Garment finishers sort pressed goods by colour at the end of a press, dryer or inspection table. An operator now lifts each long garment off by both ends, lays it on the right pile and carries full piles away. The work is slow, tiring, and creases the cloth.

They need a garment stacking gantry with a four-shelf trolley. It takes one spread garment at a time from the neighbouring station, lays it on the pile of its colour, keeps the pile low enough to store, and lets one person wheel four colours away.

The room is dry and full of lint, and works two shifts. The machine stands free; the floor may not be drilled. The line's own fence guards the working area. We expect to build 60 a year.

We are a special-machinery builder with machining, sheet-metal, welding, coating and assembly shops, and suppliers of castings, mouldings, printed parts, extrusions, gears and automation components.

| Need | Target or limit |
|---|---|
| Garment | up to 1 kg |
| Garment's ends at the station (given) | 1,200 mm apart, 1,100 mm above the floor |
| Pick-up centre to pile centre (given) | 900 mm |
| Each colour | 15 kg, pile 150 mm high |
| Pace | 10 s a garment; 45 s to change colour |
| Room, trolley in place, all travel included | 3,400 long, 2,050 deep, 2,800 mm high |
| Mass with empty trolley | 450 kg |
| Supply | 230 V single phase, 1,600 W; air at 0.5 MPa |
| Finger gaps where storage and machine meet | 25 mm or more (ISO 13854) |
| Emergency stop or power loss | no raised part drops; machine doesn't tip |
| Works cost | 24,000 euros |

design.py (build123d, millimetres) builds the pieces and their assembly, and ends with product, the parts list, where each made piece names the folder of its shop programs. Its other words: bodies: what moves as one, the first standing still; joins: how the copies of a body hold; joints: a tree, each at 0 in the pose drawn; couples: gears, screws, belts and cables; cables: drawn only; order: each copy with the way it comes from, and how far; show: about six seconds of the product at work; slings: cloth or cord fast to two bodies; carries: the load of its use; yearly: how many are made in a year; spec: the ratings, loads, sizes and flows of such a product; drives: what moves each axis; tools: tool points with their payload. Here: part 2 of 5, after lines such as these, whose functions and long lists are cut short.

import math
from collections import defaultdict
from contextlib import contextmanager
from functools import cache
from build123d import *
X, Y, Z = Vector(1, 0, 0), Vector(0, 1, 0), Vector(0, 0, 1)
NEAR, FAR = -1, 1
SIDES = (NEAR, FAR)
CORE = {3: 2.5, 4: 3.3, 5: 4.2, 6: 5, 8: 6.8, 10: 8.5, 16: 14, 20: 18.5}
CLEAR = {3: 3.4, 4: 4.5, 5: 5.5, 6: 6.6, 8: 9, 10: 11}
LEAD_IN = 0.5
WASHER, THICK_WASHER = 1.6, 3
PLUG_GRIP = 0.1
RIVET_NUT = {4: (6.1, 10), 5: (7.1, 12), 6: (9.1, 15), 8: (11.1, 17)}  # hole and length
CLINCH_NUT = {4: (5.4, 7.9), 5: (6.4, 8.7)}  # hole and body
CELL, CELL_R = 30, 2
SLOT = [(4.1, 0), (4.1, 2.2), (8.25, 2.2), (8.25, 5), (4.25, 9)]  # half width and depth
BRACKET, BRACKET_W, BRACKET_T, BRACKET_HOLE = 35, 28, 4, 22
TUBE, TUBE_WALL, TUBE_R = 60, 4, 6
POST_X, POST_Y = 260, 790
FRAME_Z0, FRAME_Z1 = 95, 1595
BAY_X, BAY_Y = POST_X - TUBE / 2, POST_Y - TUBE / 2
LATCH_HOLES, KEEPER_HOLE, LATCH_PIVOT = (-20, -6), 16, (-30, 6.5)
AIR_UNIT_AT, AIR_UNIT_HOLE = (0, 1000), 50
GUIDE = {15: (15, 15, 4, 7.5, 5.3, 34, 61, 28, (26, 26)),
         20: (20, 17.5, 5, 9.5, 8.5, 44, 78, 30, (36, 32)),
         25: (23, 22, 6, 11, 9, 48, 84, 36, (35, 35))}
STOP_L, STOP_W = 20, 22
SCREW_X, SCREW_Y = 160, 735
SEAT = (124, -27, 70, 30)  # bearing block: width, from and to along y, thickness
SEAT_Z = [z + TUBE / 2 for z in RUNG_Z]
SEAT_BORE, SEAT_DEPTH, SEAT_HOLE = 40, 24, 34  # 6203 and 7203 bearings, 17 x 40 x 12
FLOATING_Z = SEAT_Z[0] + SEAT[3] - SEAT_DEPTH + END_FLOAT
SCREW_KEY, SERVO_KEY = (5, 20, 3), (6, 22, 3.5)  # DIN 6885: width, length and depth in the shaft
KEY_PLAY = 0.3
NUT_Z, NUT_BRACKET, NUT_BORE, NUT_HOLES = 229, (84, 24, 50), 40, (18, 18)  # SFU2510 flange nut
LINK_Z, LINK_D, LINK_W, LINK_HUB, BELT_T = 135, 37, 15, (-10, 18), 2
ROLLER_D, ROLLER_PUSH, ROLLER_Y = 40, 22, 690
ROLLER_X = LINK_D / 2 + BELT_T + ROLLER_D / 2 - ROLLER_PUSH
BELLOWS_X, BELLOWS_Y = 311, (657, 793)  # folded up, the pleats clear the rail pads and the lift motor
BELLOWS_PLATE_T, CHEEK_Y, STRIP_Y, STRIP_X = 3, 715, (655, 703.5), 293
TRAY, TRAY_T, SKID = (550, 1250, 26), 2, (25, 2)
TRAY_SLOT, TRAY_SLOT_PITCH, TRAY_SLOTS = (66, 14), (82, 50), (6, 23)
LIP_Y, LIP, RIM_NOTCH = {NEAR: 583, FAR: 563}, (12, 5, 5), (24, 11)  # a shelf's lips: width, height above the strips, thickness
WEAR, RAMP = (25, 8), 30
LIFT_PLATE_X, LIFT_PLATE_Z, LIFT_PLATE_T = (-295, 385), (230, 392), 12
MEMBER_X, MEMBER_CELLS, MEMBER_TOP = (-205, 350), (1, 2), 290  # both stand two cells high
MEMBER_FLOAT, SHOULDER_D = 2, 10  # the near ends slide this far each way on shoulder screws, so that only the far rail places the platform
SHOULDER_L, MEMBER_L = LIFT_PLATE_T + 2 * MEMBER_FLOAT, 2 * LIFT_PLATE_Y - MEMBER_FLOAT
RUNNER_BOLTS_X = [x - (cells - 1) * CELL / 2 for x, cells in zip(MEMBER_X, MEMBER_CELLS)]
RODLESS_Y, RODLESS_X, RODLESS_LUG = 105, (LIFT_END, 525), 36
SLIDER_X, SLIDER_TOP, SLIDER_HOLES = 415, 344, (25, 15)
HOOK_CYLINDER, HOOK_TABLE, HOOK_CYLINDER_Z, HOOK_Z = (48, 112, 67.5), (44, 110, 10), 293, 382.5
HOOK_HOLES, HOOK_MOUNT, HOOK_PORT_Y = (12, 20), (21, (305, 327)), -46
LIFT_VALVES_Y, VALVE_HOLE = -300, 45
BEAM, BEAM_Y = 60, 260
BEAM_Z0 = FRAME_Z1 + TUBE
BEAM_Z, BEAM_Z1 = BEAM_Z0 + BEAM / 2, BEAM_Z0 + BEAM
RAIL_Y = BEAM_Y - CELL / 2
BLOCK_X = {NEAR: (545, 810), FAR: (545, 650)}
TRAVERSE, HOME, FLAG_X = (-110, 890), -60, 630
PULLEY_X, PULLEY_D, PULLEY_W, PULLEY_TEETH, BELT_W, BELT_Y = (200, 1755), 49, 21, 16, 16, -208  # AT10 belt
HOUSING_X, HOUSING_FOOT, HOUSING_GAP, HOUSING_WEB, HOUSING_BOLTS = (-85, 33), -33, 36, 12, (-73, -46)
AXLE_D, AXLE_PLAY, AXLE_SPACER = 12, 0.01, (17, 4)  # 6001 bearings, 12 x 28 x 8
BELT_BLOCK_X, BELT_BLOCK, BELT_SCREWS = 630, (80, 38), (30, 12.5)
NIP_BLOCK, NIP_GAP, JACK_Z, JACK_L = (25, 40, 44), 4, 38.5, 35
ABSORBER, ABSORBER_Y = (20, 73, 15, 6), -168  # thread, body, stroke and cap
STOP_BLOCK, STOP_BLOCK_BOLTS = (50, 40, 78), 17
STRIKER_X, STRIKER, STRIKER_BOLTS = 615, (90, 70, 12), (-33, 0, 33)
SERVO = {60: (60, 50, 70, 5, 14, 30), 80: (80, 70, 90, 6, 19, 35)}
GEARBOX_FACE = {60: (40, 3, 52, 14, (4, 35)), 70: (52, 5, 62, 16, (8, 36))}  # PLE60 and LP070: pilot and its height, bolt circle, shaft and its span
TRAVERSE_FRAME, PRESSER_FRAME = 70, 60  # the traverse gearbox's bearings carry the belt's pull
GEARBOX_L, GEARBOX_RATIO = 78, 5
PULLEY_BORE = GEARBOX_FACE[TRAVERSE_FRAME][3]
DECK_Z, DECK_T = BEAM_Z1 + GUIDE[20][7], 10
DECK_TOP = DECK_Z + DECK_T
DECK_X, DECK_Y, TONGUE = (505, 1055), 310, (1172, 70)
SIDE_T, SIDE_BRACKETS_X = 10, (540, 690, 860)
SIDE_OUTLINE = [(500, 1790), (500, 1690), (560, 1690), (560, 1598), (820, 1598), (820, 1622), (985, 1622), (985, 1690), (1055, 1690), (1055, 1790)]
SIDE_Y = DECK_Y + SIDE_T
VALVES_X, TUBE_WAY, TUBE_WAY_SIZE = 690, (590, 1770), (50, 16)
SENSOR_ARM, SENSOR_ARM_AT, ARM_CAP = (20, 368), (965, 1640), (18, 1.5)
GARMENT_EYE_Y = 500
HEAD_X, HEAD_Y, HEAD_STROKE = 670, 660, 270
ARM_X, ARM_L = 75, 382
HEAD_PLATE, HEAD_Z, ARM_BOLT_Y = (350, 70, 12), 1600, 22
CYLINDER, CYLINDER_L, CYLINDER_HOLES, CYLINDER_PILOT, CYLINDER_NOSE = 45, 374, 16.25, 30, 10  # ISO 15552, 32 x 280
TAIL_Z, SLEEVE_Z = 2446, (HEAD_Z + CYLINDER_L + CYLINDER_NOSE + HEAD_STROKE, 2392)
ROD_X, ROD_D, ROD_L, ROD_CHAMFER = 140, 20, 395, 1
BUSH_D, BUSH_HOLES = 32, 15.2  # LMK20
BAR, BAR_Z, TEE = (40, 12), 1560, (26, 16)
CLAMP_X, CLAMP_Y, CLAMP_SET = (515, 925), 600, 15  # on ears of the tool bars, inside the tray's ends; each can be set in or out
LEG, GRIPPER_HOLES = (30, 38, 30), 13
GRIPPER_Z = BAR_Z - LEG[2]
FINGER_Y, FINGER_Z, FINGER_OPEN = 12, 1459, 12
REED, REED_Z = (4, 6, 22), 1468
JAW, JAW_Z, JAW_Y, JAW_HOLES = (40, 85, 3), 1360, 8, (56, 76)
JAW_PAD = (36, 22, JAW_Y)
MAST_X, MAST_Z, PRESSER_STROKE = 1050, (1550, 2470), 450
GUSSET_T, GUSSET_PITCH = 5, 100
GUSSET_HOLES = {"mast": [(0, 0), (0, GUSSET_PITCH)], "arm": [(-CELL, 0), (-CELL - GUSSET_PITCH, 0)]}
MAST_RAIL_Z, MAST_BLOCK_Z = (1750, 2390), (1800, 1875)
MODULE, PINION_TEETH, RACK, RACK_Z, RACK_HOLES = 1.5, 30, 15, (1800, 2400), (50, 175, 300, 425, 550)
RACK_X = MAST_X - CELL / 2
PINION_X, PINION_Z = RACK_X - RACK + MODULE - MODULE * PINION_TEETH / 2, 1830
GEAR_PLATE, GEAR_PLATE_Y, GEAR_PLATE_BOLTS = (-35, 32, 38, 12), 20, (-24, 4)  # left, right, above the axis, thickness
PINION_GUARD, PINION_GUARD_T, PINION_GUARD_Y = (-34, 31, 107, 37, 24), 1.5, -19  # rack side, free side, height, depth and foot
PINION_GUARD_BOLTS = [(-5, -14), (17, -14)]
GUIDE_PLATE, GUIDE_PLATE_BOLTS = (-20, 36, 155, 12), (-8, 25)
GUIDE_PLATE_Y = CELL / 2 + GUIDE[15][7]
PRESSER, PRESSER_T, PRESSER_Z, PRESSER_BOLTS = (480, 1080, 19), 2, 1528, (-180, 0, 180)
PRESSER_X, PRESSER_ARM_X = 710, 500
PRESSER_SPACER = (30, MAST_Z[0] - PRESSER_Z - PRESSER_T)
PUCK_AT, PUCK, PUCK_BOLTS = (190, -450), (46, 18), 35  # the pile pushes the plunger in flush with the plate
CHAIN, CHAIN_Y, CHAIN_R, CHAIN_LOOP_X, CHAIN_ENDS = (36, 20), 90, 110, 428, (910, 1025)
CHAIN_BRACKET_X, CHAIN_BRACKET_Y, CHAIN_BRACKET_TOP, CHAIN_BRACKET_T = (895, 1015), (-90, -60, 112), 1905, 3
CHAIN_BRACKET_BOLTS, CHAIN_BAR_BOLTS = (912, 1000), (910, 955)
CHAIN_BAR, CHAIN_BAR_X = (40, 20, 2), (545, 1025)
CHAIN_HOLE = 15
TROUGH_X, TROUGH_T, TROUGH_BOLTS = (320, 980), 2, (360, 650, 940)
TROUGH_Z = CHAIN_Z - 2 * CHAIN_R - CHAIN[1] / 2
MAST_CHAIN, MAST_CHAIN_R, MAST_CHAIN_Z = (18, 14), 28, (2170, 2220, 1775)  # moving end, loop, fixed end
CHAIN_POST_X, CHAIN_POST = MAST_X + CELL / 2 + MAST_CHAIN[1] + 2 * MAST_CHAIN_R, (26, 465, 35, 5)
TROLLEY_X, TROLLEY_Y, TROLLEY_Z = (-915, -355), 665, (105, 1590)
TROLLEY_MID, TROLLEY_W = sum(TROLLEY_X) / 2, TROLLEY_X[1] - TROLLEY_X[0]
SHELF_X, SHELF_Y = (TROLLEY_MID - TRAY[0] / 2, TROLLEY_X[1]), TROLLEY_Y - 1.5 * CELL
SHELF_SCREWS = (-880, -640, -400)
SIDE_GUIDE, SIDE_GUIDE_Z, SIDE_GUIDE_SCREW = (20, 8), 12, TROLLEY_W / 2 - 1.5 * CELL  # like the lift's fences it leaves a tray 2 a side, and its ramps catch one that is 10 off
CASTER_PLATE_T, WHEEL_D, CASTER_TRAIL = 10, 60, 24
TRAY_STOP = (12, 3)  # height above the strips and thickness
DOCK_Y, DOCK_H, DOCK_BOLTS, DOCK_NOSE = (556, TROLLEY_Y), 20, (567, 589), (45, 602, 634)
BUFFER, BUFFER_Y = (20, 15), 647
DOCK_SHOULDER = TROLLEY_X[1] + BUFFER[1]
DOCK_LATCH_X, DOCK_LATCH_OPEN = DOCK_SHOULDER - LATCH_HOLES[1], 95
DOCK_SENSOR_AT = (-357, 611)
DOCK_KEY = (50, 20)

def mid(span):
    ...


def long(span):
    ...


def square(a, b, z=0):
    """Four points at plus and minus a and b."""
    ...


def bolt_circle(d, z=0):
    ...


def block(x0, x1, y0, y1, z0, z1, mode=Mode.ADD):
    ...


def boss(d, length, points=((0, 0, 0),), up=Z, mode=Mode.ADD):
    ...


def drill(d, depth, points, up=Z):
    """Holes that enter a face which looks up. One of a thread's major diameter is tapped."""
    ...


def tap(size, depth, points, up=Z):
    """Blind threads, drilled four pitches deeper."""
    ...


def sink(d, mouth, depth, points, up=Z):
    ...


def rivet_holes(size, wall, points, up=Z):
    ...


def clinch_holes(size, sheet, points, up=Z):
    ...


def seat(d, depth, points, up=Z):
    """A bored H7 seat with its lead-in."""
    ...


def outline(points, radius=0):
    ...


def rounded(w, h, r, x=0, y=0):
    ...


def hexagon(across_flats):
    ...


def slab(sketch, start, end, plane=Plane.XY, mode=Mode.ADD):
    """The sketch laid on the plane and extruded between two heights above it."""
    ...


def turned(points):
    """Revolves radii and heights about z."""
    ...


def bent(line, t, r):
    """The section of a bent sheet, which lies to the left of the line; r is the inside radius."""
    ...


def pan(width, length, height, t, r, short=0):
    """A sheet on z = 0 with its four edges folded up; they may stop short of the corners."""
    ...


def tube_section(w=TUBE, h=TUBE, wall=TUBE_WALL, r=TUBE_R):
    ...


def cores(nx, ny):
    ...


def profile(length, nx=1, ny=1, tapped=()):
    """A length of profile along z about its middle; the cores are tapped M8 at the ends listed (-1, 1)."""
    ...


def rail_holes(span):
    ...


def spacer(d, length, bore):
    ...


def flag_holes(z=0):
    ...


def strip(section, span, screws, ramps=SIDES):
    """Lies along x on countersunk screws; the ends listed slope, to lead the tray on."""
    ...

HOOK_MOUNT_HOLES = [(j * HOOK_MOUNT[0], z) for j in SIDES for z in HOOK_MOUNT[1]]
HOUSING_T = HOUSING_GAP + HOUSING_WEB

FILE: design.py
HOUSING_HOLES = [(x, j * CELL / 2) for x in HOUSING_BOLTS for j in SIDES]


def pulley_housing():
    """A foot that stands on the beam at z = 0, and a web that reaches over the pulley."""
    slab(rounded(long(HOUSING_X), BEAM, 3, mid(HOUSING_X)), 0, HOUSING_T)
    block(HOUSING_FOOT, HOUSING_X[1], -BEAM, BEAM, 0, HOUSING_GAP, Mode.SUBTRACT)
    drill(CLEAR[6], HOUSING_T, [(*p, HOUSING_T) for p in HOUSING_HOLES])
    drill(11, 6, [(*p, HOUSING_T) for p in HOUSING_HOLES])


@cache
def make_drive_housing():
    pilot, _, pcd, *_ = GEARBOX_FACE[TRAVERSE_FRAME]
    with BuildPart() as housing:
        pulley_housing()
        seat(pilot, HOUSING_WEB, [(0, 0, HOUSING_T)])
        drill(CLEAR[5], HOUSING_WEB, bolt_circle(pcd, HOUSING_T))
    return housing.part


@cache
def make_idler_housing():
    with BuildPart() as housing:
        pulley_housing()
        seat(AXLE_D, HOUSING_WEB, [(0, 0, HOUSING_T)])
    return housing.part


@cache
def make_nip_block():
    """Fills the gap between the belt's runs in front of a pulley; at the idler it holds the jack screw."""
    length, width, height = NIP_BLOCK
    with BuildPart() as part:
        block(-length / 2, length / 2, -width / 2, width / 2, 0, height)
        drill(CLEAR[5], height, [(0, j * CELL / 2, height) for j in SIDES])
        drill(5, length, [(length / 2, 0, JACK_Z)], X)
    return part.part


ABSORBER_Z = ABSORBER_Y + BEAM_Y - BEAM / 2
STOP_BLOCK_HOLES = [p[:2] for p in square(STOP_BLOCK_BOLTS, CELL / 2)]


@cache
def make_stop_block():
    """Stands on the near beam between the belt's runs, and holds a shock absorber."""
    length, width, height = STOP_BLOCK
    with BuildPart() as part:
        block(-length / 2, length / 2, -width / 2, width / 2, 0, height)
        drill(CLEAR[6], height, [(*p, height) for p in STOP_BLOCK_HOLES])
        drill(ABSORBER[0], length, [(length / 2, 0, ABSORBER_Z)], X)
    return part.part


@cache
def make_striker():
    """Hangs under the deck, from y = 0."""
    length, height, t = STRIKER
    with BuildPart() as plate:
        slab(rounded(length, height, 3, y=-height / 2), 0, t)
        tap(6, 17, [(x, 0, t / 2) for x in STRIKER_BOLTS], Y)
    return plate.part


AXLE_L = 2 * (8 + AXLE_SPACER[1]) + HOUSING_WEB - 1


@cache
def make_idler_axle():
    r, head, c = (AXLE_D - AXLE_PLAY) / 2, AXLE_SPACER[0] / 2, LEAD_IN
    with BuildPart() as axle:
        turned([(0, -4), (head, -4), (head, 0), (r, 0), (r, AXLE_L - c), (r - c, AXLE_L), (0, AXLE_L)])
        tap(6, 16, [(0, 0, AXLE_L)])
    return axle.part


@cache
def make_idler_spacer():
    with BuildPart() as ring:
        spacer(*AXLE_SPACER, AXLE_D + 0.2)
    return ring.part


BELT_TOP = BEAM_Z + PULLEY_D / 2 + BELT_T


@cache
def make_belt_block():
    height = DECK_Z - BELT_TOP
    with BuildPart() as part:
        slab(rounded(*BELT_BLOCK, 3), 0, height)
        tap(5, 13, square(*BELT_SCREWS), -Z)
        drill(6, height, [(i * 15, 0, 0) for i in SIDES], -Z)
    return part.part


@cache
def make_chain_trough():
    wall = BEAM_Y - BEAM / 2
    line = [(wall, BEAM_Z0 + 3 - TROUGH_Z), (wall, 0), (CHAIN_Y - CHAIN[0] / 2 - 4, 0), (CHAIN_Y - CHAIN[0] / 2 - 4, 18)]
    with BuildPart() as trough:
        slab(bent(line, TROUGH_T, TROUGH_T), *TROUGH_X, Plane.YZ)
        drill(CLEAR[5], TROUGH_T, [(x, wall, BEAM_Z - CELL / 2 - TROUGH_Z) for x in TROUGH_BOLTS], Y)
        clinch_holes(4, TROUGH_T, [(CHAIN_ENDS[0] - CHAIN_HOLE, CHAIN_Y, 0)])
    return trough.part


# ---------------------------------------------------------------- carriage; x and y are those of the machine

BLOCK_HOLES = [(x + u, s * RAIL_Y + v) for s in SIDES for x in BLOCK_X[s] for u, v, _ in square(*[p / 2 for p in GUIDE[20][8]])]
PLATE_BOLTS = [*((PINION_X + x, GEAR_PLATE_Y + GEAR_PLATE[3] / 2) for x in GEAR_PLATE_BOLTS),
               *((MAST_X + x, GUIDE_PLATE_Y + GUIDE_PLATE[3] / 2) for x in GUIDE_PLATE_BOLTS)]
GUARD_BOLTS = [(PINION_X - x, PINION_GUARD_Y + z) for x, z in PINION_GUARD_BOLTS]
CHAIN_FOOT_Y = CHAIN_BRACKET_Y[0] + 10
CHAIN_POST_BOLT = CHAIN_POST_X + CHAIN_POST[2] - 10


@cache
def make_deck():
    (x0, x1), (tip, half), t = DECK_X, TONGUE, DECK_T
    edge = [(x0, DECK_Y), (x1, DECK_Y), (x1, half), (tip, half)]
    with BuildPart() as deck:
        slab(outline([*((x, -y) for x, y in edge), *edge[::-1]], 6), 0, t)
        for s in SIDES:
            slab(rounded(330, 90, 20, 705, s * 100), 0, t, mode=Mode.SUBTRACT)
        slab(rounded(72, 55, 5, MAST_X, 7.5), 0, t, mode=Mode.SUBTRACT)
        drill(CLEAR[5], t, [(*p, t) for p in BLOCK_HOLES])
        drill(CLEAR[6], t, [(*p, t) for p in PLATE_BOLTS] + [(BELT_BLOCK_X + i * 15, BELT_Y, t) for i in SIDES])
        drill(CLEAR[6], t, [(STRIKER_X + x, ABSORBER_Y, t) for x in STRIKER_BOLTS])
        drill(6, t, [(x, s * (DECK_Y - BRACKET_HOLE), t) for x in SIDE_BRACKETS_X for s in SIDES])
        drill(5, t, [(x, CHAIN_FOOT_Y, t) for x in CHAIN_BRACKET_BOLTS] + [(CHAIN_POST_BOLT, 0, t)])
        drill(5, t, [(VALVES_X + i * VALVE_HOLE, 0, t) for i in SIDES])
        drill(4, t, [(FLAG_X + v, DECK_Y + u, t) for u, v, _ in flag_holes()] + [(*p, t) for p in GUARD_BOLTS])
    return deck.part


@cache
def make_side_plate():
    """Its y is the height above the floor."""
    t = SIDE_T
    with BuildPart() as plate:
        slab(outline(SIDE_OUTLINE, 3), 0, t)
        drill(6, t, [(x, DECK_TOP + BRACKET_HOLE, t) for x in SIDE_BRACKETS_X])
        drill(6, t, [(HEAD_X + i * ARM_X, HEAD_Z + CELL + BRACKET_HOLE, t) for i in SIDES])
        drill(CLEAR[8], t, [(HEAD_X + i * ARM_X, HEAD_Z + CELL / 2, t) for i in SIDES])
        drill(CLEAR[6], t, [(*SENSOR_ARM_AT, t)])
        slab(rounded(*TUBE_WAY_SIZE, 6, *TUBE_WAY), 0, t, mode=Mode.SUBTRACT)
    return plate.part


@cache
def make_head_arm():
    with BuildPart() as arm:
        profile(ARM_L, tapped=[-1])
    return arm.part


@cache
def make_sensor_arm():
    width, length = SENSOR_ARM
    with BuildPart() as arm:
        block(-width / 2, width / 2, -width / 2, width / 2, 0, length)
        tap(6, 17, [(0, 0, 0)], -Z)
        drill(4, width, [(width / 2, 0, GARMENT_EYE_Y - SIDE_Y)], X)
    return arm.part


@cache
def make_head_plate():
    t = HEAD_PLATE[2]
    with BuildPart() as plate:
        slab(rounded(*HEAD_PLATE[:2], 4), 0, t)
        seat(CYLINDER_PILOT, t, [(0, 0, 0)], -Z)
        seat(BUSH_D, t, [(i * ROD_X, 0, 0) for i in SIDES], -Z)
        drill(CLEAR[6], t, square(CYLINDER_HOLES, CYLINDER_HOLES, t) + square(ARM_X, ARM_BOLT_Y, t))
        drill(5, t, [(i * ROD_X + u, v, t) for i in SIDES for u, v, _ in square(BUSH_HOLES, BUSH_HOLES)])
    return plate.part


@cache
def make_guide_rod():
    r, c = ROD_D / 2, ROD_CHAMFER
    with BuildPart() as rod:
        turned([(0, 0), (r - c, 0), (r, c), (r, ROD_L - c), (r - c, ROD_L), (0, ROD_L)])
        tap(8, 16, [(0, 0, 0)], -Z)
    return rod.part


@cache
def make_tool_bar():
    """Its ears reach in over the tray; the far one is turned over."""
    (width, t), reach = BAR, HEAD_Y - CLAMP_Y
    (left, right), h, tip = [x - HEAD_X for x in CLAMP_X], width / 2, reach + CLAMP_SET + 17
    knee = right - width
    with BuildPart() as bar:
        slab(outline([(left - h, -h), (knee, -h), (right + h, width), (right + h, tip), (right - h, tip), (right - h, width + h), (knee - h, h),
                      (left + h, h), (left + h, tip), (left - h, tip)], 4), 0, t)
        drill(10.2, t, [(0, 0, t)])
        tap(5, 8, [(0, -h, t / 2)], -Y)
        drill(CLEAR[8], t, [(i * ROD_X, 0, t) for i in SIDES])
        for x in (left, right):  # the clamps are set along these slots
            slab(rounded(8.6, 2 * CLAMP_SET + 8.6, 4.2, x, reach), 0, t, mode=Mode.SUBTRACT)
    return bar.part


@cache
def make_clamp_leg():
    height = LEG[2]
    with BuildPart() as leg:
        slab(rounded(*LEG[:2], 2), 0, height)
        drill(8, height, [(0, 0, height)])
        drill(CLEAR[4], height, [(0, j * GRIPPER_HOLES, height) for j in SIDES])
        drill(7.5, 6, [(0, j * GRIPPER_HOLES, height) for j in SIDES])
    return leg.part


@cache
def make_jaw():
    width, height, t = JAW
    with BuildPart() as jaw:
        slab(rounded(width, height, 2, y=height / 2), 0, t)
        drill(CLEAR[3], t, [(0, z, t) for z in JAW_HOLES])
    return jaw.part


@cache
def make_jaw_pad():
    width, height, t = JAW_PAD
    with BuildPart() as pad:
        slab(rounded(width, height, 2, y=height / 2), 0, t)
    return pad.part


@cache
def make_mast():
    with BuildPart() as mast:
        profile(long(MAST_Z))
    return mast.part


@cache
def make_presser_arm():
    with BuildPart() as arm:
        profile(RACK_X - PRESSER_ARM_X)
    return arm.part


@cache
def make_gusset():
    """Two of them hold the arm square to the mast; the origin is where their axes meet."""
    h, top, end = CELL / 2, GUSSET_PITCH + CELL / 2, -GUSSET_PITCH - 1.5 * CELL
    with BuildPart() as plate:
        slab(outline([(h, -h), (h, top), (-h, top), (end, h), (end, -h)], 3), 0, GUSSET_T)
        drill(CLEAR[6], GUSSET_T, [(*p, GUSSET_T) for holes in GUSSET_HOLES.values() for p in holes])
    return plate.part


@cache
def make_presser_plate():
    with BuildPart() as plate:
        pan(*PRESSER, PRESSER_T, PRESSER_T)
        drill(CLEAR[6], PRESSER_T, [(x, 0, PRESSER_T) for x in PRESSER_BOLTS])
        drill(PUCK[0] + 1, PRESSER_T, [(*PUCK_AT, PRESSER_T)])
        drill(CLEAR[4], PRESSER_T, [(PUCK_AT[0] + i * PUCK_BOLTS, PUCK_AT[1], PRESSER_T) for i in SIDES])
    return plate.part


@cache
def make_presser_spacer():
    with BuildPart() as part:
        spacer(*PRESSER_SPACER, CLEAR[6])
    return part.part


@cache
def make_gear_plate():
    """Stands on the deck; the gearbox's axis is its z."""
    pilot, _, pcd, *_ = GEARBOX_FACE[PRESSER_FRAME]
    left, right, top, t = GEAR_PLATE
    foot = DECK_TOP - PINION_Z
    with BuildPart() as plate:
        slab(rounded(right - left, top - foot, 3, (left + right) / 2, (top + foot) / 2), 0, t)
        seat(pilot, t, [(0, 0, t)])
        drill(CLEAR[5], t, bolt_circle(pcd, t))
        tap(6, 17, [(x, foot, t / 2) for x in GEAR_PLATE_BOLTS], -Y)
    return plate.part


@cache
def make_pinion_guard():
    """Lies on its face; its y is the height above the deck."""
    (rack, free, top, depth, foot), t = PINION_GUARD, PINION_GUARD_T
    with BuildPart() as guard:
        slab(bent([(t, -foot), (t, 0), (top, 0), (top, depth)], t, t), -RACK, free - 4, Plane.YZ)
        slab(bent([(rack, 0), (free, 0), (free, depth)], t, t), 6 - top, -6, Plane.XZ)
        drill(CLEAR[4], t, [(x, t, z) for x, z in PINION_GUARD_BOLTS], Y)
    return guard.part


MAST_BLOCK_HOLES = [(u, z + v) for z in MAST_BLOCK_Z for u, v, _ in square(*[p / 2 for p in GUIDE[15][8]])]


@cache
def make_guide_plate():
    left, right, height, t = GUIDE_PLATE
    with BuildPart() as plate:
        slab(rounded(right - left, height, 3, (left + right) / 2, height / 2), 0, t)
        drill(CLEAR[4], t, [(x, z - DECK_TOP, t) for x, z in MAST_BLOCK_HOLES])
        tap(6, 17, [(x, 0, t / 2) for x in GUIDE_PLATE_BOLTS], -Y)
    return plate.part


@cache
def make_chain_bracket():
    """Stands over the pinion and carries the chain bar."""
    (toe, face, back), t, height = CHAIN_BRACKET_Y, CHAIN_BRACKET_T, CHAIN_BRACKET_TOP - DECK_TOP
    with BuildPart() as bracket:
        slab(bent([(back, height), (face, height), (face, t), (toe, t)], t, t), *CHAIN_BRACKET_X, Plane.YZ)
        drill(CLEAR[5], t, [(x, CHAIN_FOOT_Y, t) for x in CHAIN_BRACKET_BOLTS])
        drill(CLEAR[4], t, [(x, CHAIN_Y, height) for x in CHAIN_BAR_BOLTS])
    return bracket.part


@cache
def make_chain_bar():
    width, height, wall = CHAIN_BAR
    with BuildPart() as bar:
        slab(tube_section(width, height, wall, 0), *CHAIN_BAR_X, Plane.YZ)
        rivet_holes(4, wall, [(x, 0, -height / 2) for x in CHAIN_BAR_BOLTS], -Z)
        rivet_holes(4, wall, [(CHAIN_ENDS[1] - CHAIN_HOLE, 0, height / 2)])
    return bar.part


@cache
def make_chain_post():
    width, height, foot, t = CHAIN_POST
    with BuildPart() as post:
        slab(bent([(0, height), (0, 0), (foot, 0)], t, t), -width / 2, width / 2, Plane.XZ)
        drill(CLEAR[5], t, [(CHAIN_POST_BOLT - CHAIN_POST_X, 0, t)])
        drill(4, t, [(0, 0, MAST_CHAIN_Z[2] + CHAIN_HOLE - DECK_TOP)], -X)
        drill(9, t, [(0, 0, MAST_CHAIN_Z[0] + CHAIN_HOLE - DECK_TOP)], -X)  # lets the driver through to the chain's moving end
    return post.part


# ---------------------------------------------------------------- trolley and dock

@cache
def make_trolley_post():
    with BuildPart() as post:
        profile(long(TROLLEY_Z), 2, 1, tapped=[-1])
    return post.part


@cache
def make_end_rail():
    with BuildPart() as rail:
        profile(TROLLEY_W - 4 * CELL)
    return rail.part


@cache
def make_long_rail():
    with BuildPart() as rail:
        profile(2 * (TROLLEY_Y - CELL))
    return rail.part


@cache
def make_cross_rail():
    with BuildPart() as rail:
        profile(TROLLEY_W - 2 * CELL)
    return rail.part


@cache
def make_shelf_rail():
    with BuildPart() as rail:
        profile(long(SHELF_X), tapped=SIDES)
    return rail.part


@cache
def make_shelf_strip():
    with BuildPart() as part:
        strip(WEAR, SHELF_X, SHELF_SCREWS, [1])
    return part.part


@cache
def make_side_guide():
    """Leads the tray's end past both posts."""
    with BuildPart() as part:
        strip(SIDE_GUIDE, (-TRAY[0] / 2, TRAY[0] / 2), [i * SIDE_GUIDE_SCREW for i in SIDES])
    return part.part


@cache
def make_tray_stop():
    """Sets the tray where the hook finds its rim; the post beside it keeps it upright."""
    above, t = WEAR[1] + TRAY_STOP[0], TRAY_STOP[1]
    with BuildPart() as stop:
        slab(rounded(CELL, CELL + above, 3, y=above / 2), 0, t)
        drill(CLEAR[8], t, [(0, 0, t)])
    return stop.part


def tray_lip(s):
    """Its tooth stands before the tray's front rim, until the hook or a hand lifts that over it."""
    (width, above, t), h = LIP, CELL / 2
    near, far, top = SHELF_Y - LIP_Y[s] - width / 2, SHELF_Y - LIP_Y[s] + width / 2, h + WEAR[1] + above
    slab(outline([(-h, -h), (near, -h), (far, 0), (far, top), (near, top), (near, h), (-h, h)], 2), 0, t)
    sink(CLEAR[8], 18, t, [(0, 0, (1 - s) * t / 2)], Z * -s)  # flush on the side of the lift, to leave a finger its room


@cache
def make_near_lip():
    with BuildPart() as lip:
        tray_lip(NEAR)
    return lip.part


@cache
def make_far_lip():
    with BuildPart() as lip:
        tray_lip(FAR)
    return lip.part


@cache
def make_caster_plate():
    t = CASTER_PLATE_T
    with BuildPart() as plate:
        slab(rounded(2 * CELL, CELL, CELL_R), 0, t)
        drill(10, t, [(0, 0, t)])
        sink(CLEAR[8], 18, t, [(*p, t) for p in cores(2, 1)])
    return plate.part


@cache
def make_tray():
    """Lies on its face, rims up. Whichever way round it goes in, the rear rim's notches pass the shelf's lips and the front rim is caught by them."""
    (width, _, height), (notch, depth) = TRAY, RIM_NOTCH
    with BuildPart() as tray:
        pan(*TRAY, TRAY_T, TRAY_T)
        with BuildSketch(), GridLocations(*TRAY_SLOT_PITCH, *TRAY_SLOTS):
            SlotOverall(*TRAY_SLOT)
        extrude(amount=TRAY_T, mode=Mode.SUBTRACT)
        with Locations(*[(i * width / 2, i * s * LIP_Y[s], height) for i in SIDES for s in SIDES]):
            Box(4 * TRAY_T, notch, 2 * depth, mode=Mode.SUBTRACT)
    return tray.part


@cache
def make_tray_skid():
    half = TRAY[0] / 2 - 2 * TRAY_T
    with BuildPart() as skid:
        slab(tube_section(SKID[0], SKID[0], SKID[1], 0), -half, half, Plane.YZ)
    return skid.part


@cache
def make_dock_block():
    """Its nose leads the post in, onto the buffer on its shoulder."""
    wall, shoulder, (y0, y1), (nose, inner, outer), h = -POST_X - TUBE / 2, DOCK_SHOULDER, DOCK_Y, DOCK_NOSE, DOCK_H / 2
    tip = TROLLEY_X[1] - nose
    points = [(wall, y0), (wall, y1), (shoulder, y1), (shoulder, outer), (tip + 20, outer), (tip, outer - 8), (tip, inner), (shoulder, inner), (shoulder, y0)]
    with BuildPart() as dock:
        slab(outline(points), -h, h)
        drill(CLEAR[6], wall - shoulder, [(shoulder, y, 0) for y in DOCK_BOLTS], -X)
        tap(6, 12, [(shoulder, BUFFER_Y, 0)], -X)
        tap(4, 9, [(DOCK_LATCH_X - x, y1, 0) for x in LATCH_HOLES], Y)
        tap(5, 10, [(*DOCK_SENSOR_AT, h)])
    return dock.part


@cache
def make_dock_key():
    """On one rear post: a trolley that comes the wrong way round stops with it on the dock's nose, out of the switch's reach."""
    length, side = DOCK_KEY
    with BuildPart() as key:
        block(-length / 2, length / 2, -side / 2, side / 2, 0, side)
        drill(CLEAR[6], side, [(*p, side) for p in cores(2, 1)])
    return key.part


# ---------------------------------------------------------------- standard fasteners

CAP_HEAD = {3: 5.5, 4: 7, 5: 8.5, 6: 10, 8: 13}
BUTTON_HEAD = {3: (5.7, 1.65), 4: (7.6, 2.2), 5: (9.5, 2.75), 6: (10.5, 3.3), 8: (14, 4.4)}
KEY = {"Cap": {3: 2.5, 4: 3, 5: 4, 6: 5, 8: 6}, "Button": {3: 2, 4: 2.5, 5: 3, 6: 4, 8: 5}, "Sunk": {5: 3, 8: 5}, "Set": {5: 2.5}}
NUT = {4: (7, 3.2), 5: (8, 4.7), 6: (10, 5.2), 8: (13, 6.8), 10: (16, 8.4), 12: (18, 6), 16: (24, 14.8), 20: (30, 10)}
SCREW_STANDARD = {"Cap": "ISO4762", "Button": "ISO7380", "Sunk": "ISO10642", "Set": "ISO4026"}


@cache
def make_screw(head, d, length):
    r, c = d / 2, min(0.12 * d, 0.6)
    if head == "Cap":
        top, crown = d, [(r, 0), (CAP_HEAD[d] / 2, 0), (CAP_HEAD[d] / 2, 0.9 * d), (0.45 * CAP_HEAD[d], d)]
    elif head == "Button":
        across, top = BUTTON_HEAD[d]
        crown = [(r, 0), (across / 2, 0), (across / 2, 0.15 * top), (0.45 * across, 0.4 * top), (0.24 * across, top)]
    elif head == "Sunk":
        top, crown = 0, [(r, -0.62 * d), (1.12 * d, 0)]
    else:
        top, crown = 0, [(r, 0)]
    with BuildPart() as screw:
        turned([(0, -length), (r - c, -length), (r, c - length), *crown, (0, top)])
        slab(hexagon(KEY[head][d]), top - (0.55 if head == "Cap" else 0.36) * d, top, mode=Mode.SUBTRACT)
    return screw.part


@cache
def make_nut(d):
    with BuildPart() as nut:
        slab(hexagon(NUT[d][0]), 0, NUT[d][1])
        drill(d, NUT[d][1], [(0, 0, NUT[d][1])])
    return nut.part


@cache
def make_jack_screw():
    with BuildPart() as screw:
        slab(hexagon(NUT[5][0]), 0, 3.5)
        turned([(0, -JACK_L), (1.9, -JACK_L), (2.5, 0.6 - JACK_L), (2.5, 0), (0, 0)])
    return screw.part


@cache
def make_shoulder_screw():
    """ISO 7379; its shoulder bears on z = 0."""
    r, top = (SHOULDER_D - 0.04) / 2, SHOULDER_L + 7
    with BuildPart() as screw:
        turned([(0, -13), (3.4, -13), (4, -12.4), (4, 0), (r, 0), (r, SHOULDER_L), (8, SHOULDER_L), (8, top - 0.7), (7.3, top), (0, top)])
        slab(hexagon(5), top - 4, top, mode=Mode.SUBTRACT)
    return screw.part


def key_outline(key, z=0):
    with BuildSketch() as face, Locations((0, z)):
        SlotOverall(key[1], key[0], rotation=90)
    return face.sketch


def key_top(key, d):
    """How far a square key reaches from the axis of its shaft."""
    return d / 2 - key[2] + key[0]


@cache
def make_shaft_key():
    """Lies on the -y side of a 14 shaft along z."""
    top = key_top(SCREW_KEY, 14)
    with BuildPart() as key:
        slab(key_outline(SCREW_KEY), top - SCREW_KEY[0], top, Plane.XZ)
    return key.part


@cache
def make_rod_nut():
    with BuildPart() as nut:
        slab(hexagon(NUT[10][0]), 0, NUT[10][1])
        boss(14, 11.4)
        drill(10, 11.4, [(0, 0, 11.4)])
    return nut.part


@cache
def make_rivet_nut(d):
    """Flush with z = 0; its knurl and the bulge behind the wall aren't drawn"""
    with BuildPart() as nut:
        boss(*RIVET_NUT[d], up=-Z)
        drill(d, RIVET_NUT[d][1], [(0, 0, 0)])
    return nut.part


@cache
def make_clinch_nut(d):
    shank, body = CLINCH_NUT[d]
    with BuildPart() as nut:
        turned([(d / 2, -0.9), (shank / 2, -0.9), (shank / 2, 0), (body / 2, 0), (body / 2, 2), (d / 2, 2)])
    return nut.part


@cache
def make_earth_stud():
    with BuildPart() as stud:
        turned([(0, 0), (4, 0), (4, 1), (2, 1), (2, 8), (0, 8)])
    return stud.part


def ring(bore, d, width):
    with BuildPart() as part:
        boss(d, width)
        drill(bore, width, [(0, 0, width)])
    return part.part


@cache
def make_washer(bore, d, t=WASHER):
    return ring(bore, d, t)


@cache
def make_bearing_ring(bore, d, width):
    return ring(bore, d, width)


@cache
def make_slot_nut(d):
    """z = 0 is the face of the profile."""
    half = [(3.9, -0.6), (3.9, -SLOT[1][1]), (7.8, -SLOT[1][1]), (7.8, -4.8), (5.6, -7)]
    with BuildPart() as nut:
        slab(outline([*half, *((-u, v) for u, v in half[::-1])]), -8, 8, Plane.YZ)
        drill(d, 8, [(0, 0, 0)])
    return nut.part


@cache
def make_corner_bracket():
    leg, half, t = BRACKET, BRACKET_W / 2, BRACKET_T
    with BuildPart() as bracket:
        slab(outline([(0, 0), (leg, 0), (leg, t), (t, leg), (0, leg)]), -half, half, Plane.XZ)
        block(t, leg, 3 - half, half - 3, t, leg, Mode.SUBTRACT)
        slot = rounded(14, CLEAR[6], 3.2, 18.5)
        slab(slot, 0, t, mode=Mode.SUBTRACT)
        slab(Rot(0, 0, 90) * slot, 0, t, Plane.YZ, Mode.SUBTRACT)
    return bracket.part


@cache
def make_end_cap(nx=1, ny=1):
    """The barbs of its pins aren't drawn"""
    with BuildPart() as cap:
        slab(rounded(nx * CELL, ny * CELL, CELL_R), 0, 3)
        boss(CORE[8] + PLUG_GRIP, 8, [(*p, 0) for p in cores(nx, ny)], -Z)
    return cap.part


@cache
def make_tube_plug(w, h, wall, r):
    """z = 0 is the end of the tube; the ribs aren't drawn"""
    with BuildPart() as plug:
        slab(rounded(w, h, r), 0, 3)
        slab(tube_section(w - 2 * wall + PLUG_GRIP, h - 2 * wall + PLUG_GRIP, 2, 0 if r <= wall else r - wall + 0.1), -10, 0)
    return plug.part

@cache
def make_arm_cap():
    """z = 0 is the end of the bar."""
    (depth, wall), side = ARM_CAP, SENSOR_ARM[0] - PLUG_GRIP
    with BuildPart() as cap:
        slab(rounded(side + 2 * wall, side + 2 * wall, wall), -depth, wall)
        block(-side / 2, side / 2, -side / 2, side / 2, -depth, 0, Mode.SUBTRACT)
    return cap.part


# ---------------------------------------------------------------- guides, screws, belts and gears

def rail_section(size, play=0):
    w, h = GUIDE[size][0] / 2 + play, GUIDE[size][1]
    half = [(w, 0), (w, 0.35 * h), (w - 2.5, 0.5 * h), (w - 2.5, 0.62 * h), (w, 0.77 * h), (w, h + play)]
    return outline([*half, *((-u, v) for u, v in half[::-1])])


@cache
def make_guide_rail(size, span):
    """Lies along x from 0."""
    _, height, screw, head, deep = GUIDE[size][:5]
    holes = [(x - span[0], 0, height) for x in rail_holes(span)]
    with BuildPart() as rail:
        slab(rail_section(size), 0, long(span), Plane.YZ)
        drill(CLEAR[screw], height, holes)
        drill(head, deep, holes)
    return rail.part


def block_holes(size):
    return square(*[p / 2 for p in GUIDE[size][8]], GUIDE[size][7])


@cache
def make_guide_block(size):
    _, _, screw, _, _, width, length, height, _ = GUIDE[size]
    with BuildPart() as part:
        block(10 - length / 2, length / 2 - 10, -width / 2, width / 2, 5, height)
        block(-length / 2, length / 2, 0.5 - width / 2, width / 2 - 0.5, 5, height - 1)
        slab(rail_section(size, 0.04), -length, length, Plane.YZ, Mode.SUBTRACT)
        drill(screw, 2 * screw - 2, block_holes(size))
    return part.part


@cache
def make_rail_stop():
    with BuildPart() as stop:
        slab(rounded(STOP_L, STOP_W, 3), 0, 17)
        drill(CLEAR[5], 17, [(0, 0, 17)])
        drill(9.5, 8, [(0, 0, 17)])
    return stop.part


@cache
def make_shock_absorber():
    """Its body ends at z = 0, where the cap bottoms; the rod is drawn out and fixed"""
    d, body, stroke, cap = ABSORBER
    with BuildPart() as absorber:
        turned([(0, -body), (d / 2 - 1, -body), (d / 2, 1 - body), (d / 2, 0), (3, 0), (3, stroke), (8, stroke), (8, stroke + cap), (0, stroke + cap)])
    return absorber.part


@cache
def make_dock_buffer():
    d, length = BUFFER
    with BuildPart() as buffer:
        turned([(0, -10), (3, -10), (3, 0), (d / 2, 0), (d / 2, length - 1), (d / 2 - 1, length), (0, length)])
    return buffer.part


FIXED_Z = SEAT_Z[1] + SEAT[3] - SEAT_DEPTH
LOCK_Z = FIXED_Z + SEAT_DEPTH
COUPLING_Z, COUPLING_SCREWS = LOCK_Z + 17, (10, 45)
SCREW_END_Z = LINK_Z + LINK_HUB[0] + 1  # short of the pulley's face, so that the end washer clamps it to the shoulder
KEYS_Z = (LINK_Z + mid(LINK_HUB), COUPLING_Z + 11)
HUB_SCREW_Z = -62
FLAT = 1  # under each set screw


@cache
def make_ball_screw():
    """Its z is the height above the floor; the ball track isn't drawn"""
    steps = [(14, SCREW_END_Z), (17, LINK_Z + LINK_HUB[1]), (22, FLOATING_Z + 12), (25, FLOATING_Z + 22), (22, FIXED_Z - 8), (17, FIXED_Z), (14, LOCK_Z + 15), (0, COUPLING_Z + 23)]
    with BuildPart() as screw:
        turned([(0, steps[0][1]), *(p for (d, z0), (_, z1) in zip(steps, steps[1:]) for p in ((d / 2, z0), (d / 2, z1))), (0, steps[-1][1])])
        for z in KEYS_Z:
            slab(key_outline(SCREW_KEY, z), 7 - SCREW_KEY[2], 7, Plane.XZ, Mode.SUBTRACT)
        drill(5, 14, [(0, 0, SCREW_END_Z)], -Z)
    return screw.part


@cache
def make_ball_nut():
    with BuildPart() as nut:
        boss(62, 12, up=-Z)
        block(-40, 40, -24, 24, -12, 0, Mode.INTERSECT)
        boss(NUT_BORE - 0.04, 73)
        drill(25.08, 85, [(0, 0, 73)])
        drill(CLEAR[6], 12, square(*NUT_HOLES))
    return nut.part


@cache
def make_lock_nut():
    with BuildPart() as nut:
        turned([(8.5, 0), (11.5, 0), (11.5, 5), (15, 5), (15, 12), (8.5, 12)])
        with Locations((0, 0, 9)), PolarLocations(15, 4):
            Box(4, 4, 9, mode=Mode.SUBTRACT)
    return nut.part


@cache
def make_coupling():
    with BuildPart() as coupling:
        turned([(7, 0), (20, 0), (20, 20), (19, 20), (19, 35), (20, 35), (20, 55), (9.5, 55), (9.5, 30), (0, 30), (0, 25), (7, 25)])
        for key, d, span in ((SCREW_KEY, 14, (0, 25)), (SERVO_KEY, 19, (30, 55))):
            block(-key[0] / 2, key[0] / 2, -key_top(key, d) - KEY_PLAY, 0, *span, Mode.SUBTRACT)
        drill(5, 15, [(0, -20, z) for z in COUPLING_SCREWS], -Y)
    return coupling.part


def toothed_pulley(d, width, teeth, groove):
    r, w = d / 2, width / 2
    turned([(0, -w), (r + 3, -w), (r + 3, 2 - w), (r, 2 - w), (r, w - 2), (r + 3, w - 2), (r + 3, w), (0, w)])
    with PolarLocations(r, teeth, start_angle=90):
        Box(groove, groove, width - 4, mode=Mode.SUBTRACT)


def keyed_bore(length, d=14):
    """H7 with a DIN 6885 keyway toward +y."""
    drill(d, 2 * length, [(0, 0, length)])
    block(-2.5, 2.5, 0, d / 2 + 2.3, -length, length, Mode.SUBTRACT)


@cache
def make_link_pulley():
    with BuildPart() as pulley:
        toothed_pulley(LINK_D, LINK_W + 5, 24, 2.6)
        boss(28, LINK_HUB[1])
        keyed_bore(LINK_HUB[1])
    return pulley.part


@cache
def make_drive_pulley():
    with BuildPart() as pulley:
        toothed_pulley(PULLEY_D, PULLEY_W, PULLEY_TEETH, 5.2)
        keyed_bore(PULLEY_W, PULLEY_BORE)
        drill(5, 15, [(0, PULLEY_D / 2, 0)], Y)
    return pulley.part


@cache
def make_idler_pulley():
    with BuildPart() as pulley:
        toothed_pulley(PULLEY_D, PULLEY_W, PULLEY_TEETH, 5.2)
        drill(25, PULLEY_W, [(0, 0, PULLEY_W / 2)])
        for j in SIDES:
            drill(27.98, (PULLEY_W - AXLE_SPACER[1]) / 2, [(0, 0, j * PULLEY_W / 2)], Z * j)
    return pulley.part


def round_wheels(wheels, out):
    """The face inside a line that runs anticlockwise round wheels of x, y and radius; one on the belt's back has a negative radius."""
    runs = []
    for (*a, ra), (*b, rb) in zip(wheels, wheels[1:] + wheels[:1]):
        span = Vector(*b) - Vector(*a)
        normal = span.normalized().rotate(Axis.Z, math.degrees(math.asin((ra - rb) / span.length)) - 90)
        runs.append((Vector(*a) + normal * (ra + out), Vector(*b) + normal * (rb + out)))
    with BuildSketch() as face:
        with BuildLine():
            for (start, end), (onward, _) in zip(runs, runs[1:] + runs[:1]):
                Line(start, end)
                TangentArc(end, onward, tangent=end - start)
        make_face()
    return face.sketch


LINK_WHEELS = ((-SCREW_Y, 0, LINK_D / 2), (ROLLER_Y, -ROLLER_X, -ROLLER_D / 2 - BELT_T), (SCREW_Y, 0, LINK_D / 2))
TRAVERSE_WHEELS = tuple((i * long(PULLEY_X) / 2, 0, PULLEY_D / 2) for i in SIDES)


@cache
def make_belt(wheels, width):
    """The teeth aren't drawn"""
    with BuildPart() as belt:
        slab(round_wheels(wheels, BELT_T), -width / 2, width / 2)
        slab(round_wheels(wheels, 0), -width / 2, width / 2, mode=Mode.SUBTRACT)
    return belt.part


@cache
def make_belt_plate():
    with BuildPart() as plate:
        slab(rounded(*BELT_BLOCK, 1), -8, 0)
        drill(CLEAR[5], 8, square(*BELT_SCREWS))
    return plate.part


@cache
def make_roller_stud():
    """z = 0 bears on the guard."""
    with BuildPart() as stud:
        turned([(0, -27), (6, -27), (6, -25), (4, -25), (4, -9), (7, -9), (7, 0), (3, 0), (3, 16), (0, 16)])
    return stud.part


@cache
def make_rack():
    """Its back is x = 0, and a gap stands at the pinion's height."""
    pitch, line, lean = math.pi * MODULE, MODULE - RACK, math.tan(math.radians(20))
    first = (PINION_Z - RACK_Z[0]) % pitch + pitch
    gap = [(-MODULE, -1), (1.25 * MODULE, -1), (1.25 * MODULE, 1), (-MODULE, 1)]
    teeth = [(line + u, first + k * pitch + j * (pitch / 4 - u * lean)) for k in range(int(long(RACK_Z) / pitch) - 2) for u, j in gap]
    with BuildPart() as rack:
        slab(outline([(0, 0), (-RACK, 0), *teeth, (-RACK, long(RACK_Z)), (0, long(RACK_Z))]), -RACK / 2, RACK / 2, Plane.XZ)
        drill(CLEAR[4], RACK, [(-RACK, 0, z) for z in RACK_HOLES], -X)
        drill(7.5, 9, [(-RACK, 0, z) for z in RACK_HOLES], -X)
    return rack.part


def gear_outline(module, teeth, phase=0):
    """Involute teeth with 0.2 of backlash; at phase 0 a tooth points along x."""
    r = module * teeth / 2
    base = r * math.cos(math.radians(20))
    involute = lambda at_r: math.tan(math.acos(min(base / at_r, 1))) - math.acos(min(base / at_r, 1))
    flank = [(q, (math.pi * module / 2 - 0.2) / (2 * r) + involute(r) - involute(q)) for q in (r - 1.25 * module, base + 0.1, r, r + module)]
    tooth = [*((q, -a) for q, a in flank), *flank[::-1]]
    turns = [2 * math.pi * (k + phase) / teeth for k in range(teeth)]
    return outline([(q * math.cos(t + a), q * math.sin(t + a)) for t in turns for q, a in tooth])


@cache
def make_pinion():
    with BuildPart() as pinion:
        slab(gear_outline(MODULE, PINION_TEETH), -RACK / 2, RACK / 2)
        boss(34, 19, up=-Z)
        keyed_bore(20)
        drill(5, 9, [(0, 17, -13)], Y)
    return pinion.part


# ---------------------------------------------------------------- motors and gearboxes; the flange is z = 0, the shaft points to +z

SERVO_FLANGE = 8


def plugs(frame, length):
    """Where the power and the encoder cable leave a servo."""
    return [(-frame / 2 - 16, 0, 50 - length), (-frame / 2 - 16, 0, 16 - length)]


@cache
def make_servo_case(frame, length):
    _, pilot, pcd, screw, shaft, _ = SERVO[frame]
    with BuildPart() as case:
        slab(rounded(frame, frame, 4), 30 - length, 0)
        slab(rounded(frame - 6, frame - 6, 12), -length, 30 - length)
        for x, y, _ in bolt_circle(pcd + 8):
            slab(rounded(2 * screw + 7, 2 * screw + 7, screw, x, y), -length, -SERVO_FLANGE, mode=Mode.SUBTRACT)
        boss(pilot - 0.04, 3)
        boss(16, 20, plugs(frame, length), X)
        drill(CLEAR[screw], SERVO_FLANGE, bolt_circle(pcd))
        drill(shaft + 0.06, 43, [(0, 0, 3)])
    return case.part


@cache
def make_servo_shaft(frame):
    d, length = SERVO[frame][4:]
    with BuildPart() as shaft:
        turned([(0, -39.95), (d / 2, -39.95), (d / 2, length - 1), (d / 2 - 1, length), (0, length)])
        if d == 19:
            slab(key_outline(SERVO_KEY, length - 2 - SERVO_KEY[1] / 2), -key_top(SERVO_KEY, d), 0, Plane.XZ)
        else:
            block(-d, d, d / 2 - FLAT, d, 8, length, Mode.SUBTRACT)
    return shaft.part


@cache
def make_gearbox_case(frame):
    pilot, height, pcd, shaft, _ = GEARBOX_FACE[frame]
    with BuildPart() as case:
        boss(frame, 50, up=-Z)
        slab(rounded(frame, frame, 4), -GEARBOX_L, -50)
        boss(pilot - 0.04, height)
        drill(shaft + 3.06, 50, [(0, 0, height)])
        drill(28.06, GEARBOX_L - 20, [(0, 0, -GEARBOX_L)], -Z)
        drill(SERVO[60][1], 4, [(0, 0, -GEARBOX_L)], -Z)
        drill(6, frame / 2 - 10, [(0, frame / 2, HUB_SCREW_Z)], Y)
        drill(5, 10, bolt_circle(pcd))
        drill(5, 12, bolt_circle(SERVO[60][2], -GEARBOX_L), -Z)
    return case.part


@cache
def make_gearbox_output(frame):
    d, (shoulder, end) = GEARBOX_FACE[frame][3:]
    r = d / 2
    with BuildPart() as shaft:
        turned([(0, -40), (14, -40), (14, -20.05), (r + 1.5, -20.05), (r + 1.5, shoulder), (r, shoulder), (r, end - 1), (r - 1, end), (0, end)])
        block(-2.5, 2.5, 0, key_top(SCREW_KEY, d), end - 27, end - 2)
    return shaft.part


@cache
def make_gearbox_input():
    with BuildPart() as hub:
        turned([(0, -40.5), (14, -40.5), (14, -72), (7, -72), (7, -46), (0, -46)])
        drill(5, 9, [(0, 14, HUB_SCREW_Z)], Y)
    return hub.part


# ---------------------------------------------------------------- pneumatics

CYLINDER_CAP = 22
BAR_TOP = BAR_Z + BAR[1]


@cache
def make_cylinder_cap():
    with BuildPart() as cap:
        slab(rounded(CYLINDER, CYLINDER, 4), 0, CYLINDER_CAP)
        boss(CYLINDER_PILOT - 0.05, CYLINDER_NOSE, up=-Z)
        boss(12, 12, [(0, CYLINDER / 2, CYLINDER_CAP / 2)], Y)
        drill(12.06, 40, [(0, 0, CYLINDER_CAP)])
        drill(6, 16, square(CYLINDER_HOLES, CYLINDER_HOLES), -Z)
    return cap.part


@cache
def make_cylinder_barrel():
    length = CYLINDER_L - 2 * CYLINDER_CAP
    with BuildPart() as barrel:
        slab(rounded(CYLINDER - 3, CYLINDER - 3, 6), 0, length)
        drill(32, length, [(0, 0, length)])
        for i in SIDES:
            block(i * 18, i * 22, -2.5, 2.5, 0, length, Mode.SUBTRACT)
    return barrel.part


@cache
def make_cylinder_rod():
    """Its z is the height above the floor."""
    piston = HEAD_Z + CYLINDER_L - CYLINDER_CAP
    with BuildPart() as rod:
        turned([(0, BAR_TOP - 24), (5, BAR_TOP - 24), (5, BAR_TOP), (6, BAR_TOP), (6, piston - 26), (15.96, piston - 26), (15.96, piston), (6, piston), (6, TAIL_Z), (0, TAIL_Z)])
    return rod.part


@cache
def make_stroke_sleeve():
    with BuildPart() as sleeve:
        spacer(24, long(SLEEVE_Z), 12)
    return sleeve.part


@cache
def make_ball_bushing():
    with BuildPart() as bushing:
        slab(rounded(42, 42, 6), -8, 0)
        boss(BUSH_D - 0.02, 34)
        drill(ROD_D + 0.04, 42, [(0, 0, 34)])
        drill(CLEAR[5], 8, square(BUSH_HOLES, BUSH_HOLES))
    return bushing.part


@cache
def make_gripper_body():
    pivot, half = FINGER_Z - GRIPPER_Z, LEG[0] / 2
    with BuildPart() as body:
        slab(rounded(*LEG[:2], 2), pivot - 8, 0)
        block(-5.05, 5.05, -20, 20, pivot - 8, pivot + FINGER_Y + 2, Mode.SUBTRACT)
        drill(6.06, LEG[0], [(half, j * FINGER_Y, pivot) for j in SIDES], X)
        drill(4, 8, [(0, j * GRIPPER_HOLES, 0) for j in SIDES])
        boss(8, 8, [(-half, j * 8, -32) for j in SIDES], -X)
    return body.part


@cache
def make_gripper_switch():
    """A reed switch with its lamp, on the gripper's -x face."""
    t, width, length = REED
    with BuildPart() as switch:
        slab(rounded(width, length, 1.5, y=length / 2), -t, 0, Plane.YZ)
    return switch.part


@cache
def make_gripper_finger(phase):
    """Turns about x, in mesh with its fellow; the jaw lies on its +y face."""
    face = JAW_Y - FINGER_Y
    with BuildPart() as finger:
        slab(gear_outline(1, 2 * FINGER_Y, phase), -5, 5, Plane.YZ)
        boss(6, LEG[0] + 2, [(-LEG[0] / 2 - 1, 0, 0)], X)
        block(-5, 5, face - 6.5, face, JAW_Z + JAW_HOLES[0] - 6 - FINGER_Z, 0)
        drill(3, 6.5, [(0, face, JAW_Z + z - FINGER_Z) for z in JAW_HOLES], Y)
    return finger.part


@cache
def make_hose_tee():
    length, width = TEE
    with BuildPart() as tee:
        slab(rounded(length, width, 3), 0, width)
        boss(5, 6, up=-Z)
    return tee.part


@cache
def make_rodless_body():
    x0, x1 = RODLESS_X
    with BuildPart() as body:
        slab(rounded(53, 40, 3, y=20), x0, x1, Plane.YZ)
        for x in RUNNER_BOLTS_X:
            block(x - 12, x + 12, -RODLESS_LUG - 7, RODLESS_LUG + 7, 0, 8)
        drill(25, x1 - x0 - 24, [(x1 - 12, 0, 20)], X)
        block(x0 + 12, x1 - 12, -3, 3, 20, 40, Mode.SUBTRACT)
        drill(CLEAR[6], 8, [(x, j * RODLESS_LUG, 8) for x in RUNNER_BOLTS_X for j in SIDES])
        boss(10, 10, [(x1, j * 18, 12) for j in SIDES], X)
    return body.part


@cache
def make_rodless_slider():
    top = SLIDER_TOP - MEMBER_TOP
    with BuildPart() as slider:
        block(-55, 55, -26.5, 26.5, 40.05, top)
        block(-45, 45, -2.95, 2.95, 20, top)
        boss(24.92, 196, [(-98, 0, 20)], X)
        drill(5, 12, square(*SLIDER_HOLES, top))
    return slider.part


HOOK_RODS, HOOK_PORTS = [(-39, 20), (0, 14), (39, 20)], (14, 50)


@cache
def make_hook_cylinder():
    depth, width, height = HOOK_CYLINDER
    with BuildPart() as body:
        slab(rounded(depth, width, 3), 0, height)
        for y, d in HOOK_RODS:
            drill(d + 0.06, height - 2, [(0, y, height)])
        drill(8, 16, [(depth / 2, y, z - HOOK_CYLINDER_Z) for y, z in HOOK_MOUNT_HOLES], X)
        boss(8, 8, [(depth / 2, HOOK_PORT_Y, z) for z in HOOK_PORTS], X)
    return body.part


@cache
def make_hook_table():
    depth, width, t = HOOK_TABLE
    with BuildPart() as table:
        slab(rounded(depth, width, 3), -t, 0)
        for y, d in HOOK_RODS:
            boss(d, HOOK_Z - HOOK_CYLINDER_Z - 2, [(0, y, 0)], -Z)
        drill(5, t, square(*HOOK_HOLES))
    return table.part


@cache
def make_valve_block(stations):
    with BuildPart() as valves:
        slab(rounded(2 * VALVE_HOLE + 16, 56, 3), 0, 12)
        with Locations((0, 0, 12)), GridLocations(17, 1, stations, 1):
            Box(16, 56, 30, align=(Align.CENTER, Align.CENTER, Align.MIN))
        drill(CLEAR[5], 12, [(i * VALVE_HOLE, 0, 12) for i in SIDES])
    return valves.part


@cache
def make_air_unit():
    with BuildPart() as unit:
        block(-AIR_UNIT_HOLE - 10, AIR_UNIT_HOLE + 10, -20, 20, 0, 2)
        block(-42, 42, -22, 22, 2, 60)
        boss(38, 85, [(-20, -22, 34)], -Y)
        boss(32, 45, [(-20, 22, 34)], Y)
        block(8, 38, 22, 70, 18, 50)
        boss(36, 16, [(-20, 0, 60)])
        drill(CLEAR[4], 2, [(i * AIR_UNIT_HOLE, 0, 2) for i in SIDES])
    return unit.part


# ---------------------------------------------------------------- bellows and chains

UPPER_BELLOWS = (FRAME_Z1 - TUBE - LIFT_PLATE_Z[1] - 2 * BELLOWS_PLATE_T, 19, 12, 6.5)  # height, folds, their depth as drawn, and how much of it runs on beside the posts
LOWER_BELLOWS = (LIFT_PLATE_Z[0] - SEAT_Z[0] - 2 * BELLOWS_PLATE_T, 36, 15, 0)


@cache
def make_bellows(height, pleats, depth, tabs):
    """A pleated U round the tower, whose folds are notched for the posts: folded up, the upper one's are 33 deep before them and 18 beside them."""
    zigzag = [(depth * (k % 2), k * height / (2 * pleats)) for k in range(2 * pleats + 1)]

    def pleated_block(inset):
        x, y, back = BELLOWS_X - inset, BELLOWS_Y[0] + inset, BELLOWS_Y[1]
        with BuildPart() as solid:
            slab(outline([*((x - u, z) for u, z in zigzag), *((u - x, z) for u, z in zigzag[::-1])]), -back, 0, Plane.XZ)
            slab(outline([*((y + u, z) for u, z in zigzag), (back, height), (back, 0)]), -x, x, Plane.YZ, Mode.INTERSECT)
        return solid.part

    outside, inside = pleated_block(0), pleated_block(1.5)
    with BuildPart() as bellows:
        add(outside)
        add(inside, mode=Mode.SUBTRACT)
        block(tabs - BELLOWS_X, BELLOWS_X - tabs, BAY_Y - 3, BELLOWS_Y[1], 0, height, Mode.SUBTRACT)
    return bellows.part


def chain(width, height, r, runs, grip):
    """Hollow links round the origin; the runs at y = -r and y = r reach toward +x."""
    def band(h):
        with BuildSketch() as face:
            Circle(r + h / 2)
            Circle(r - h / 2, mode=Mode.SUBTRACT)
            Rectangle(2 * r, 4 * r, align=(Align.MIN, Align.CENTER), mode=Mode.SUBTRACT)
            for j, run in zip(SIDES, runs):
                with Locations((run / 2, j * r)):
                    Rectangle(run, h)
        return face.sketch
    slab(band(height), -width / 2, width / 2)
    slab(band(height - 6), 3 - width / 2, width / 2 - 3, mode=Mode.SUBTRACT)
    for j, run in zip(SIDES, runs):  # strain relief jaws
        for i in SIDES:
            block(run - 8, run, j * r + i * grip / 2, j * r + i * height / 2, -width / 2, width / 2)
    links = [Pos(x, j * r) for j, run in zip(SIDES, runs) for x in range(10, run - 2 * CHAIN_HOLE, 25)]
    links += [Rot(0, 0, a) * Pos(0, r) for a in range(10, 180, round(math.degrees(25 / r)))]
    with Locations(*links):
        Box(6, height + 2, width - 8, mode=Mode.SUBTRACT)


@cache
def make_traverse_chain():
    runs = [x - CHAIN_LOOP_X for x in CHAIN_ENDS]
    with BuildPart() as part:
        chain(*CHAIN, CHAIN_R, runs, 8)
        tops = [(run - CHAIN_HOLE, j * CHAIN_R + CHAIN[1] / 2, 0) for j, run in zip(SIDES, runs)]
        drill(CLEAR[4], CHAIN[1], tops, Y)
        drill(9, 4, tops, Y)
    return part.part


MAST_CHAIN_RUNS = [MAST_CHAIN_Z[1] - MAST_CHAIN_Z[2], MAST_CHAIN_Z[1] - MAST_CHAIN_Z[0]]
MAST_CHAIN_OUT = MAST_CHAIN_R + MAST_CHAIN[1] / 2


@cache
def make_mast_chain():
    fixed, moving = (run - CHAIN_HOLE for run in MAST_CHAIN_RUNS)
    with BuildPart() as part:
        chain(*MAST_CHAIN, MAST_CHAIN_R, MAST_CHAIN_RUNS, 4)
        drill(CLEAR[4], 3, [(fixed, -MAST_CHAIN_OUT, 0)], -Y)
        drill(9, 4, [(fixed, MAST_CHAIN[1] - MAST_CHAIN_OUT, 0)], Y)
        drill(CLEAR[4], 2 * MAST_CHAIN_OUT, [(moving, -MAST_CHAIN_OUT, 0)], -Y)
        drill(9, 2 * MAST_CHAIN_OUT - 3, [(moving, -MAST_CHAIN_OUT, 0)], -Y)
    return part.part


# ---------------------------------------------------------------- feet, casters and door fittings

@cache
def make_foot():
    with BuildPart() as foot:
        turned([(0, 0), (29, 0), (30, 4), (30, 9), (26, 13), (12, 16), (12, 22), (8, 22), (8, 120), (0, 120)])
        slab(hexagon(24), 22, 34)
    return foot.part


CASTER_Z = TROLLEY_Z[0] - CASTER_PLATE_T


@cache
def make_caster_stem():
    with BuildPart() as stem:
        turned([(0, 67), (10, 67), (10, 70), (6, 70), (6, 79), (14, 79), (12, 84), (5, 84), (5, CASTER_Z + 16), (0, CASTER_Z + 16)])
        slab(hexagon(17), 84, CASTER_Z)
    return stem.part


@cache
def make_caster_fork():
    axle = WHEEL_D / 2
    with BuildPart() as fork:
        slab(outline([(16, 70), (-40, 70), (-36, 58), (-CASTER_TRAIL - 7, axle - 6), (-CASTER_TRAIL + 6, axle - 7), (16, 58)], 3), -14.5, 14.5, Plane.XZ)
        block(-60, 30, -12, 12, 0, 66.9, Mode.SUBTRACT)
        boss(38, 8.9, [(0, 0, 70.05)])
        boss(38, 4, [(0, 0, 66.9)])
        slab(outline([(-34, 67), (-34, 70), (-52, 70), (-68, 74), (-68, 64), (-54, 62), (-50, 67)]), -11, 11, Plane.XZ)  # brake pedal
        boss(8, 34, [(-CASTER_TRAIL, -17, axle)], Y)
        drill(12.1, 20, [(0, 0, 80)])
        drill(20.2, 3.15, [(0, 0, 66.9)], -Z)
    return fork.part


@cache
def make_caster_wheel():
    r = WHEEL_D / 2
    half = [(4.04, 11.9), (9, 11.9), (10, 7), (r - 12, 7), (r - 11, 11), (r - 3, 11), (r, 7)]
    with BuildPart() as wheel:
        turned([*half, *((u, -v) for u, v in half[::-1])])
    return wheel.part
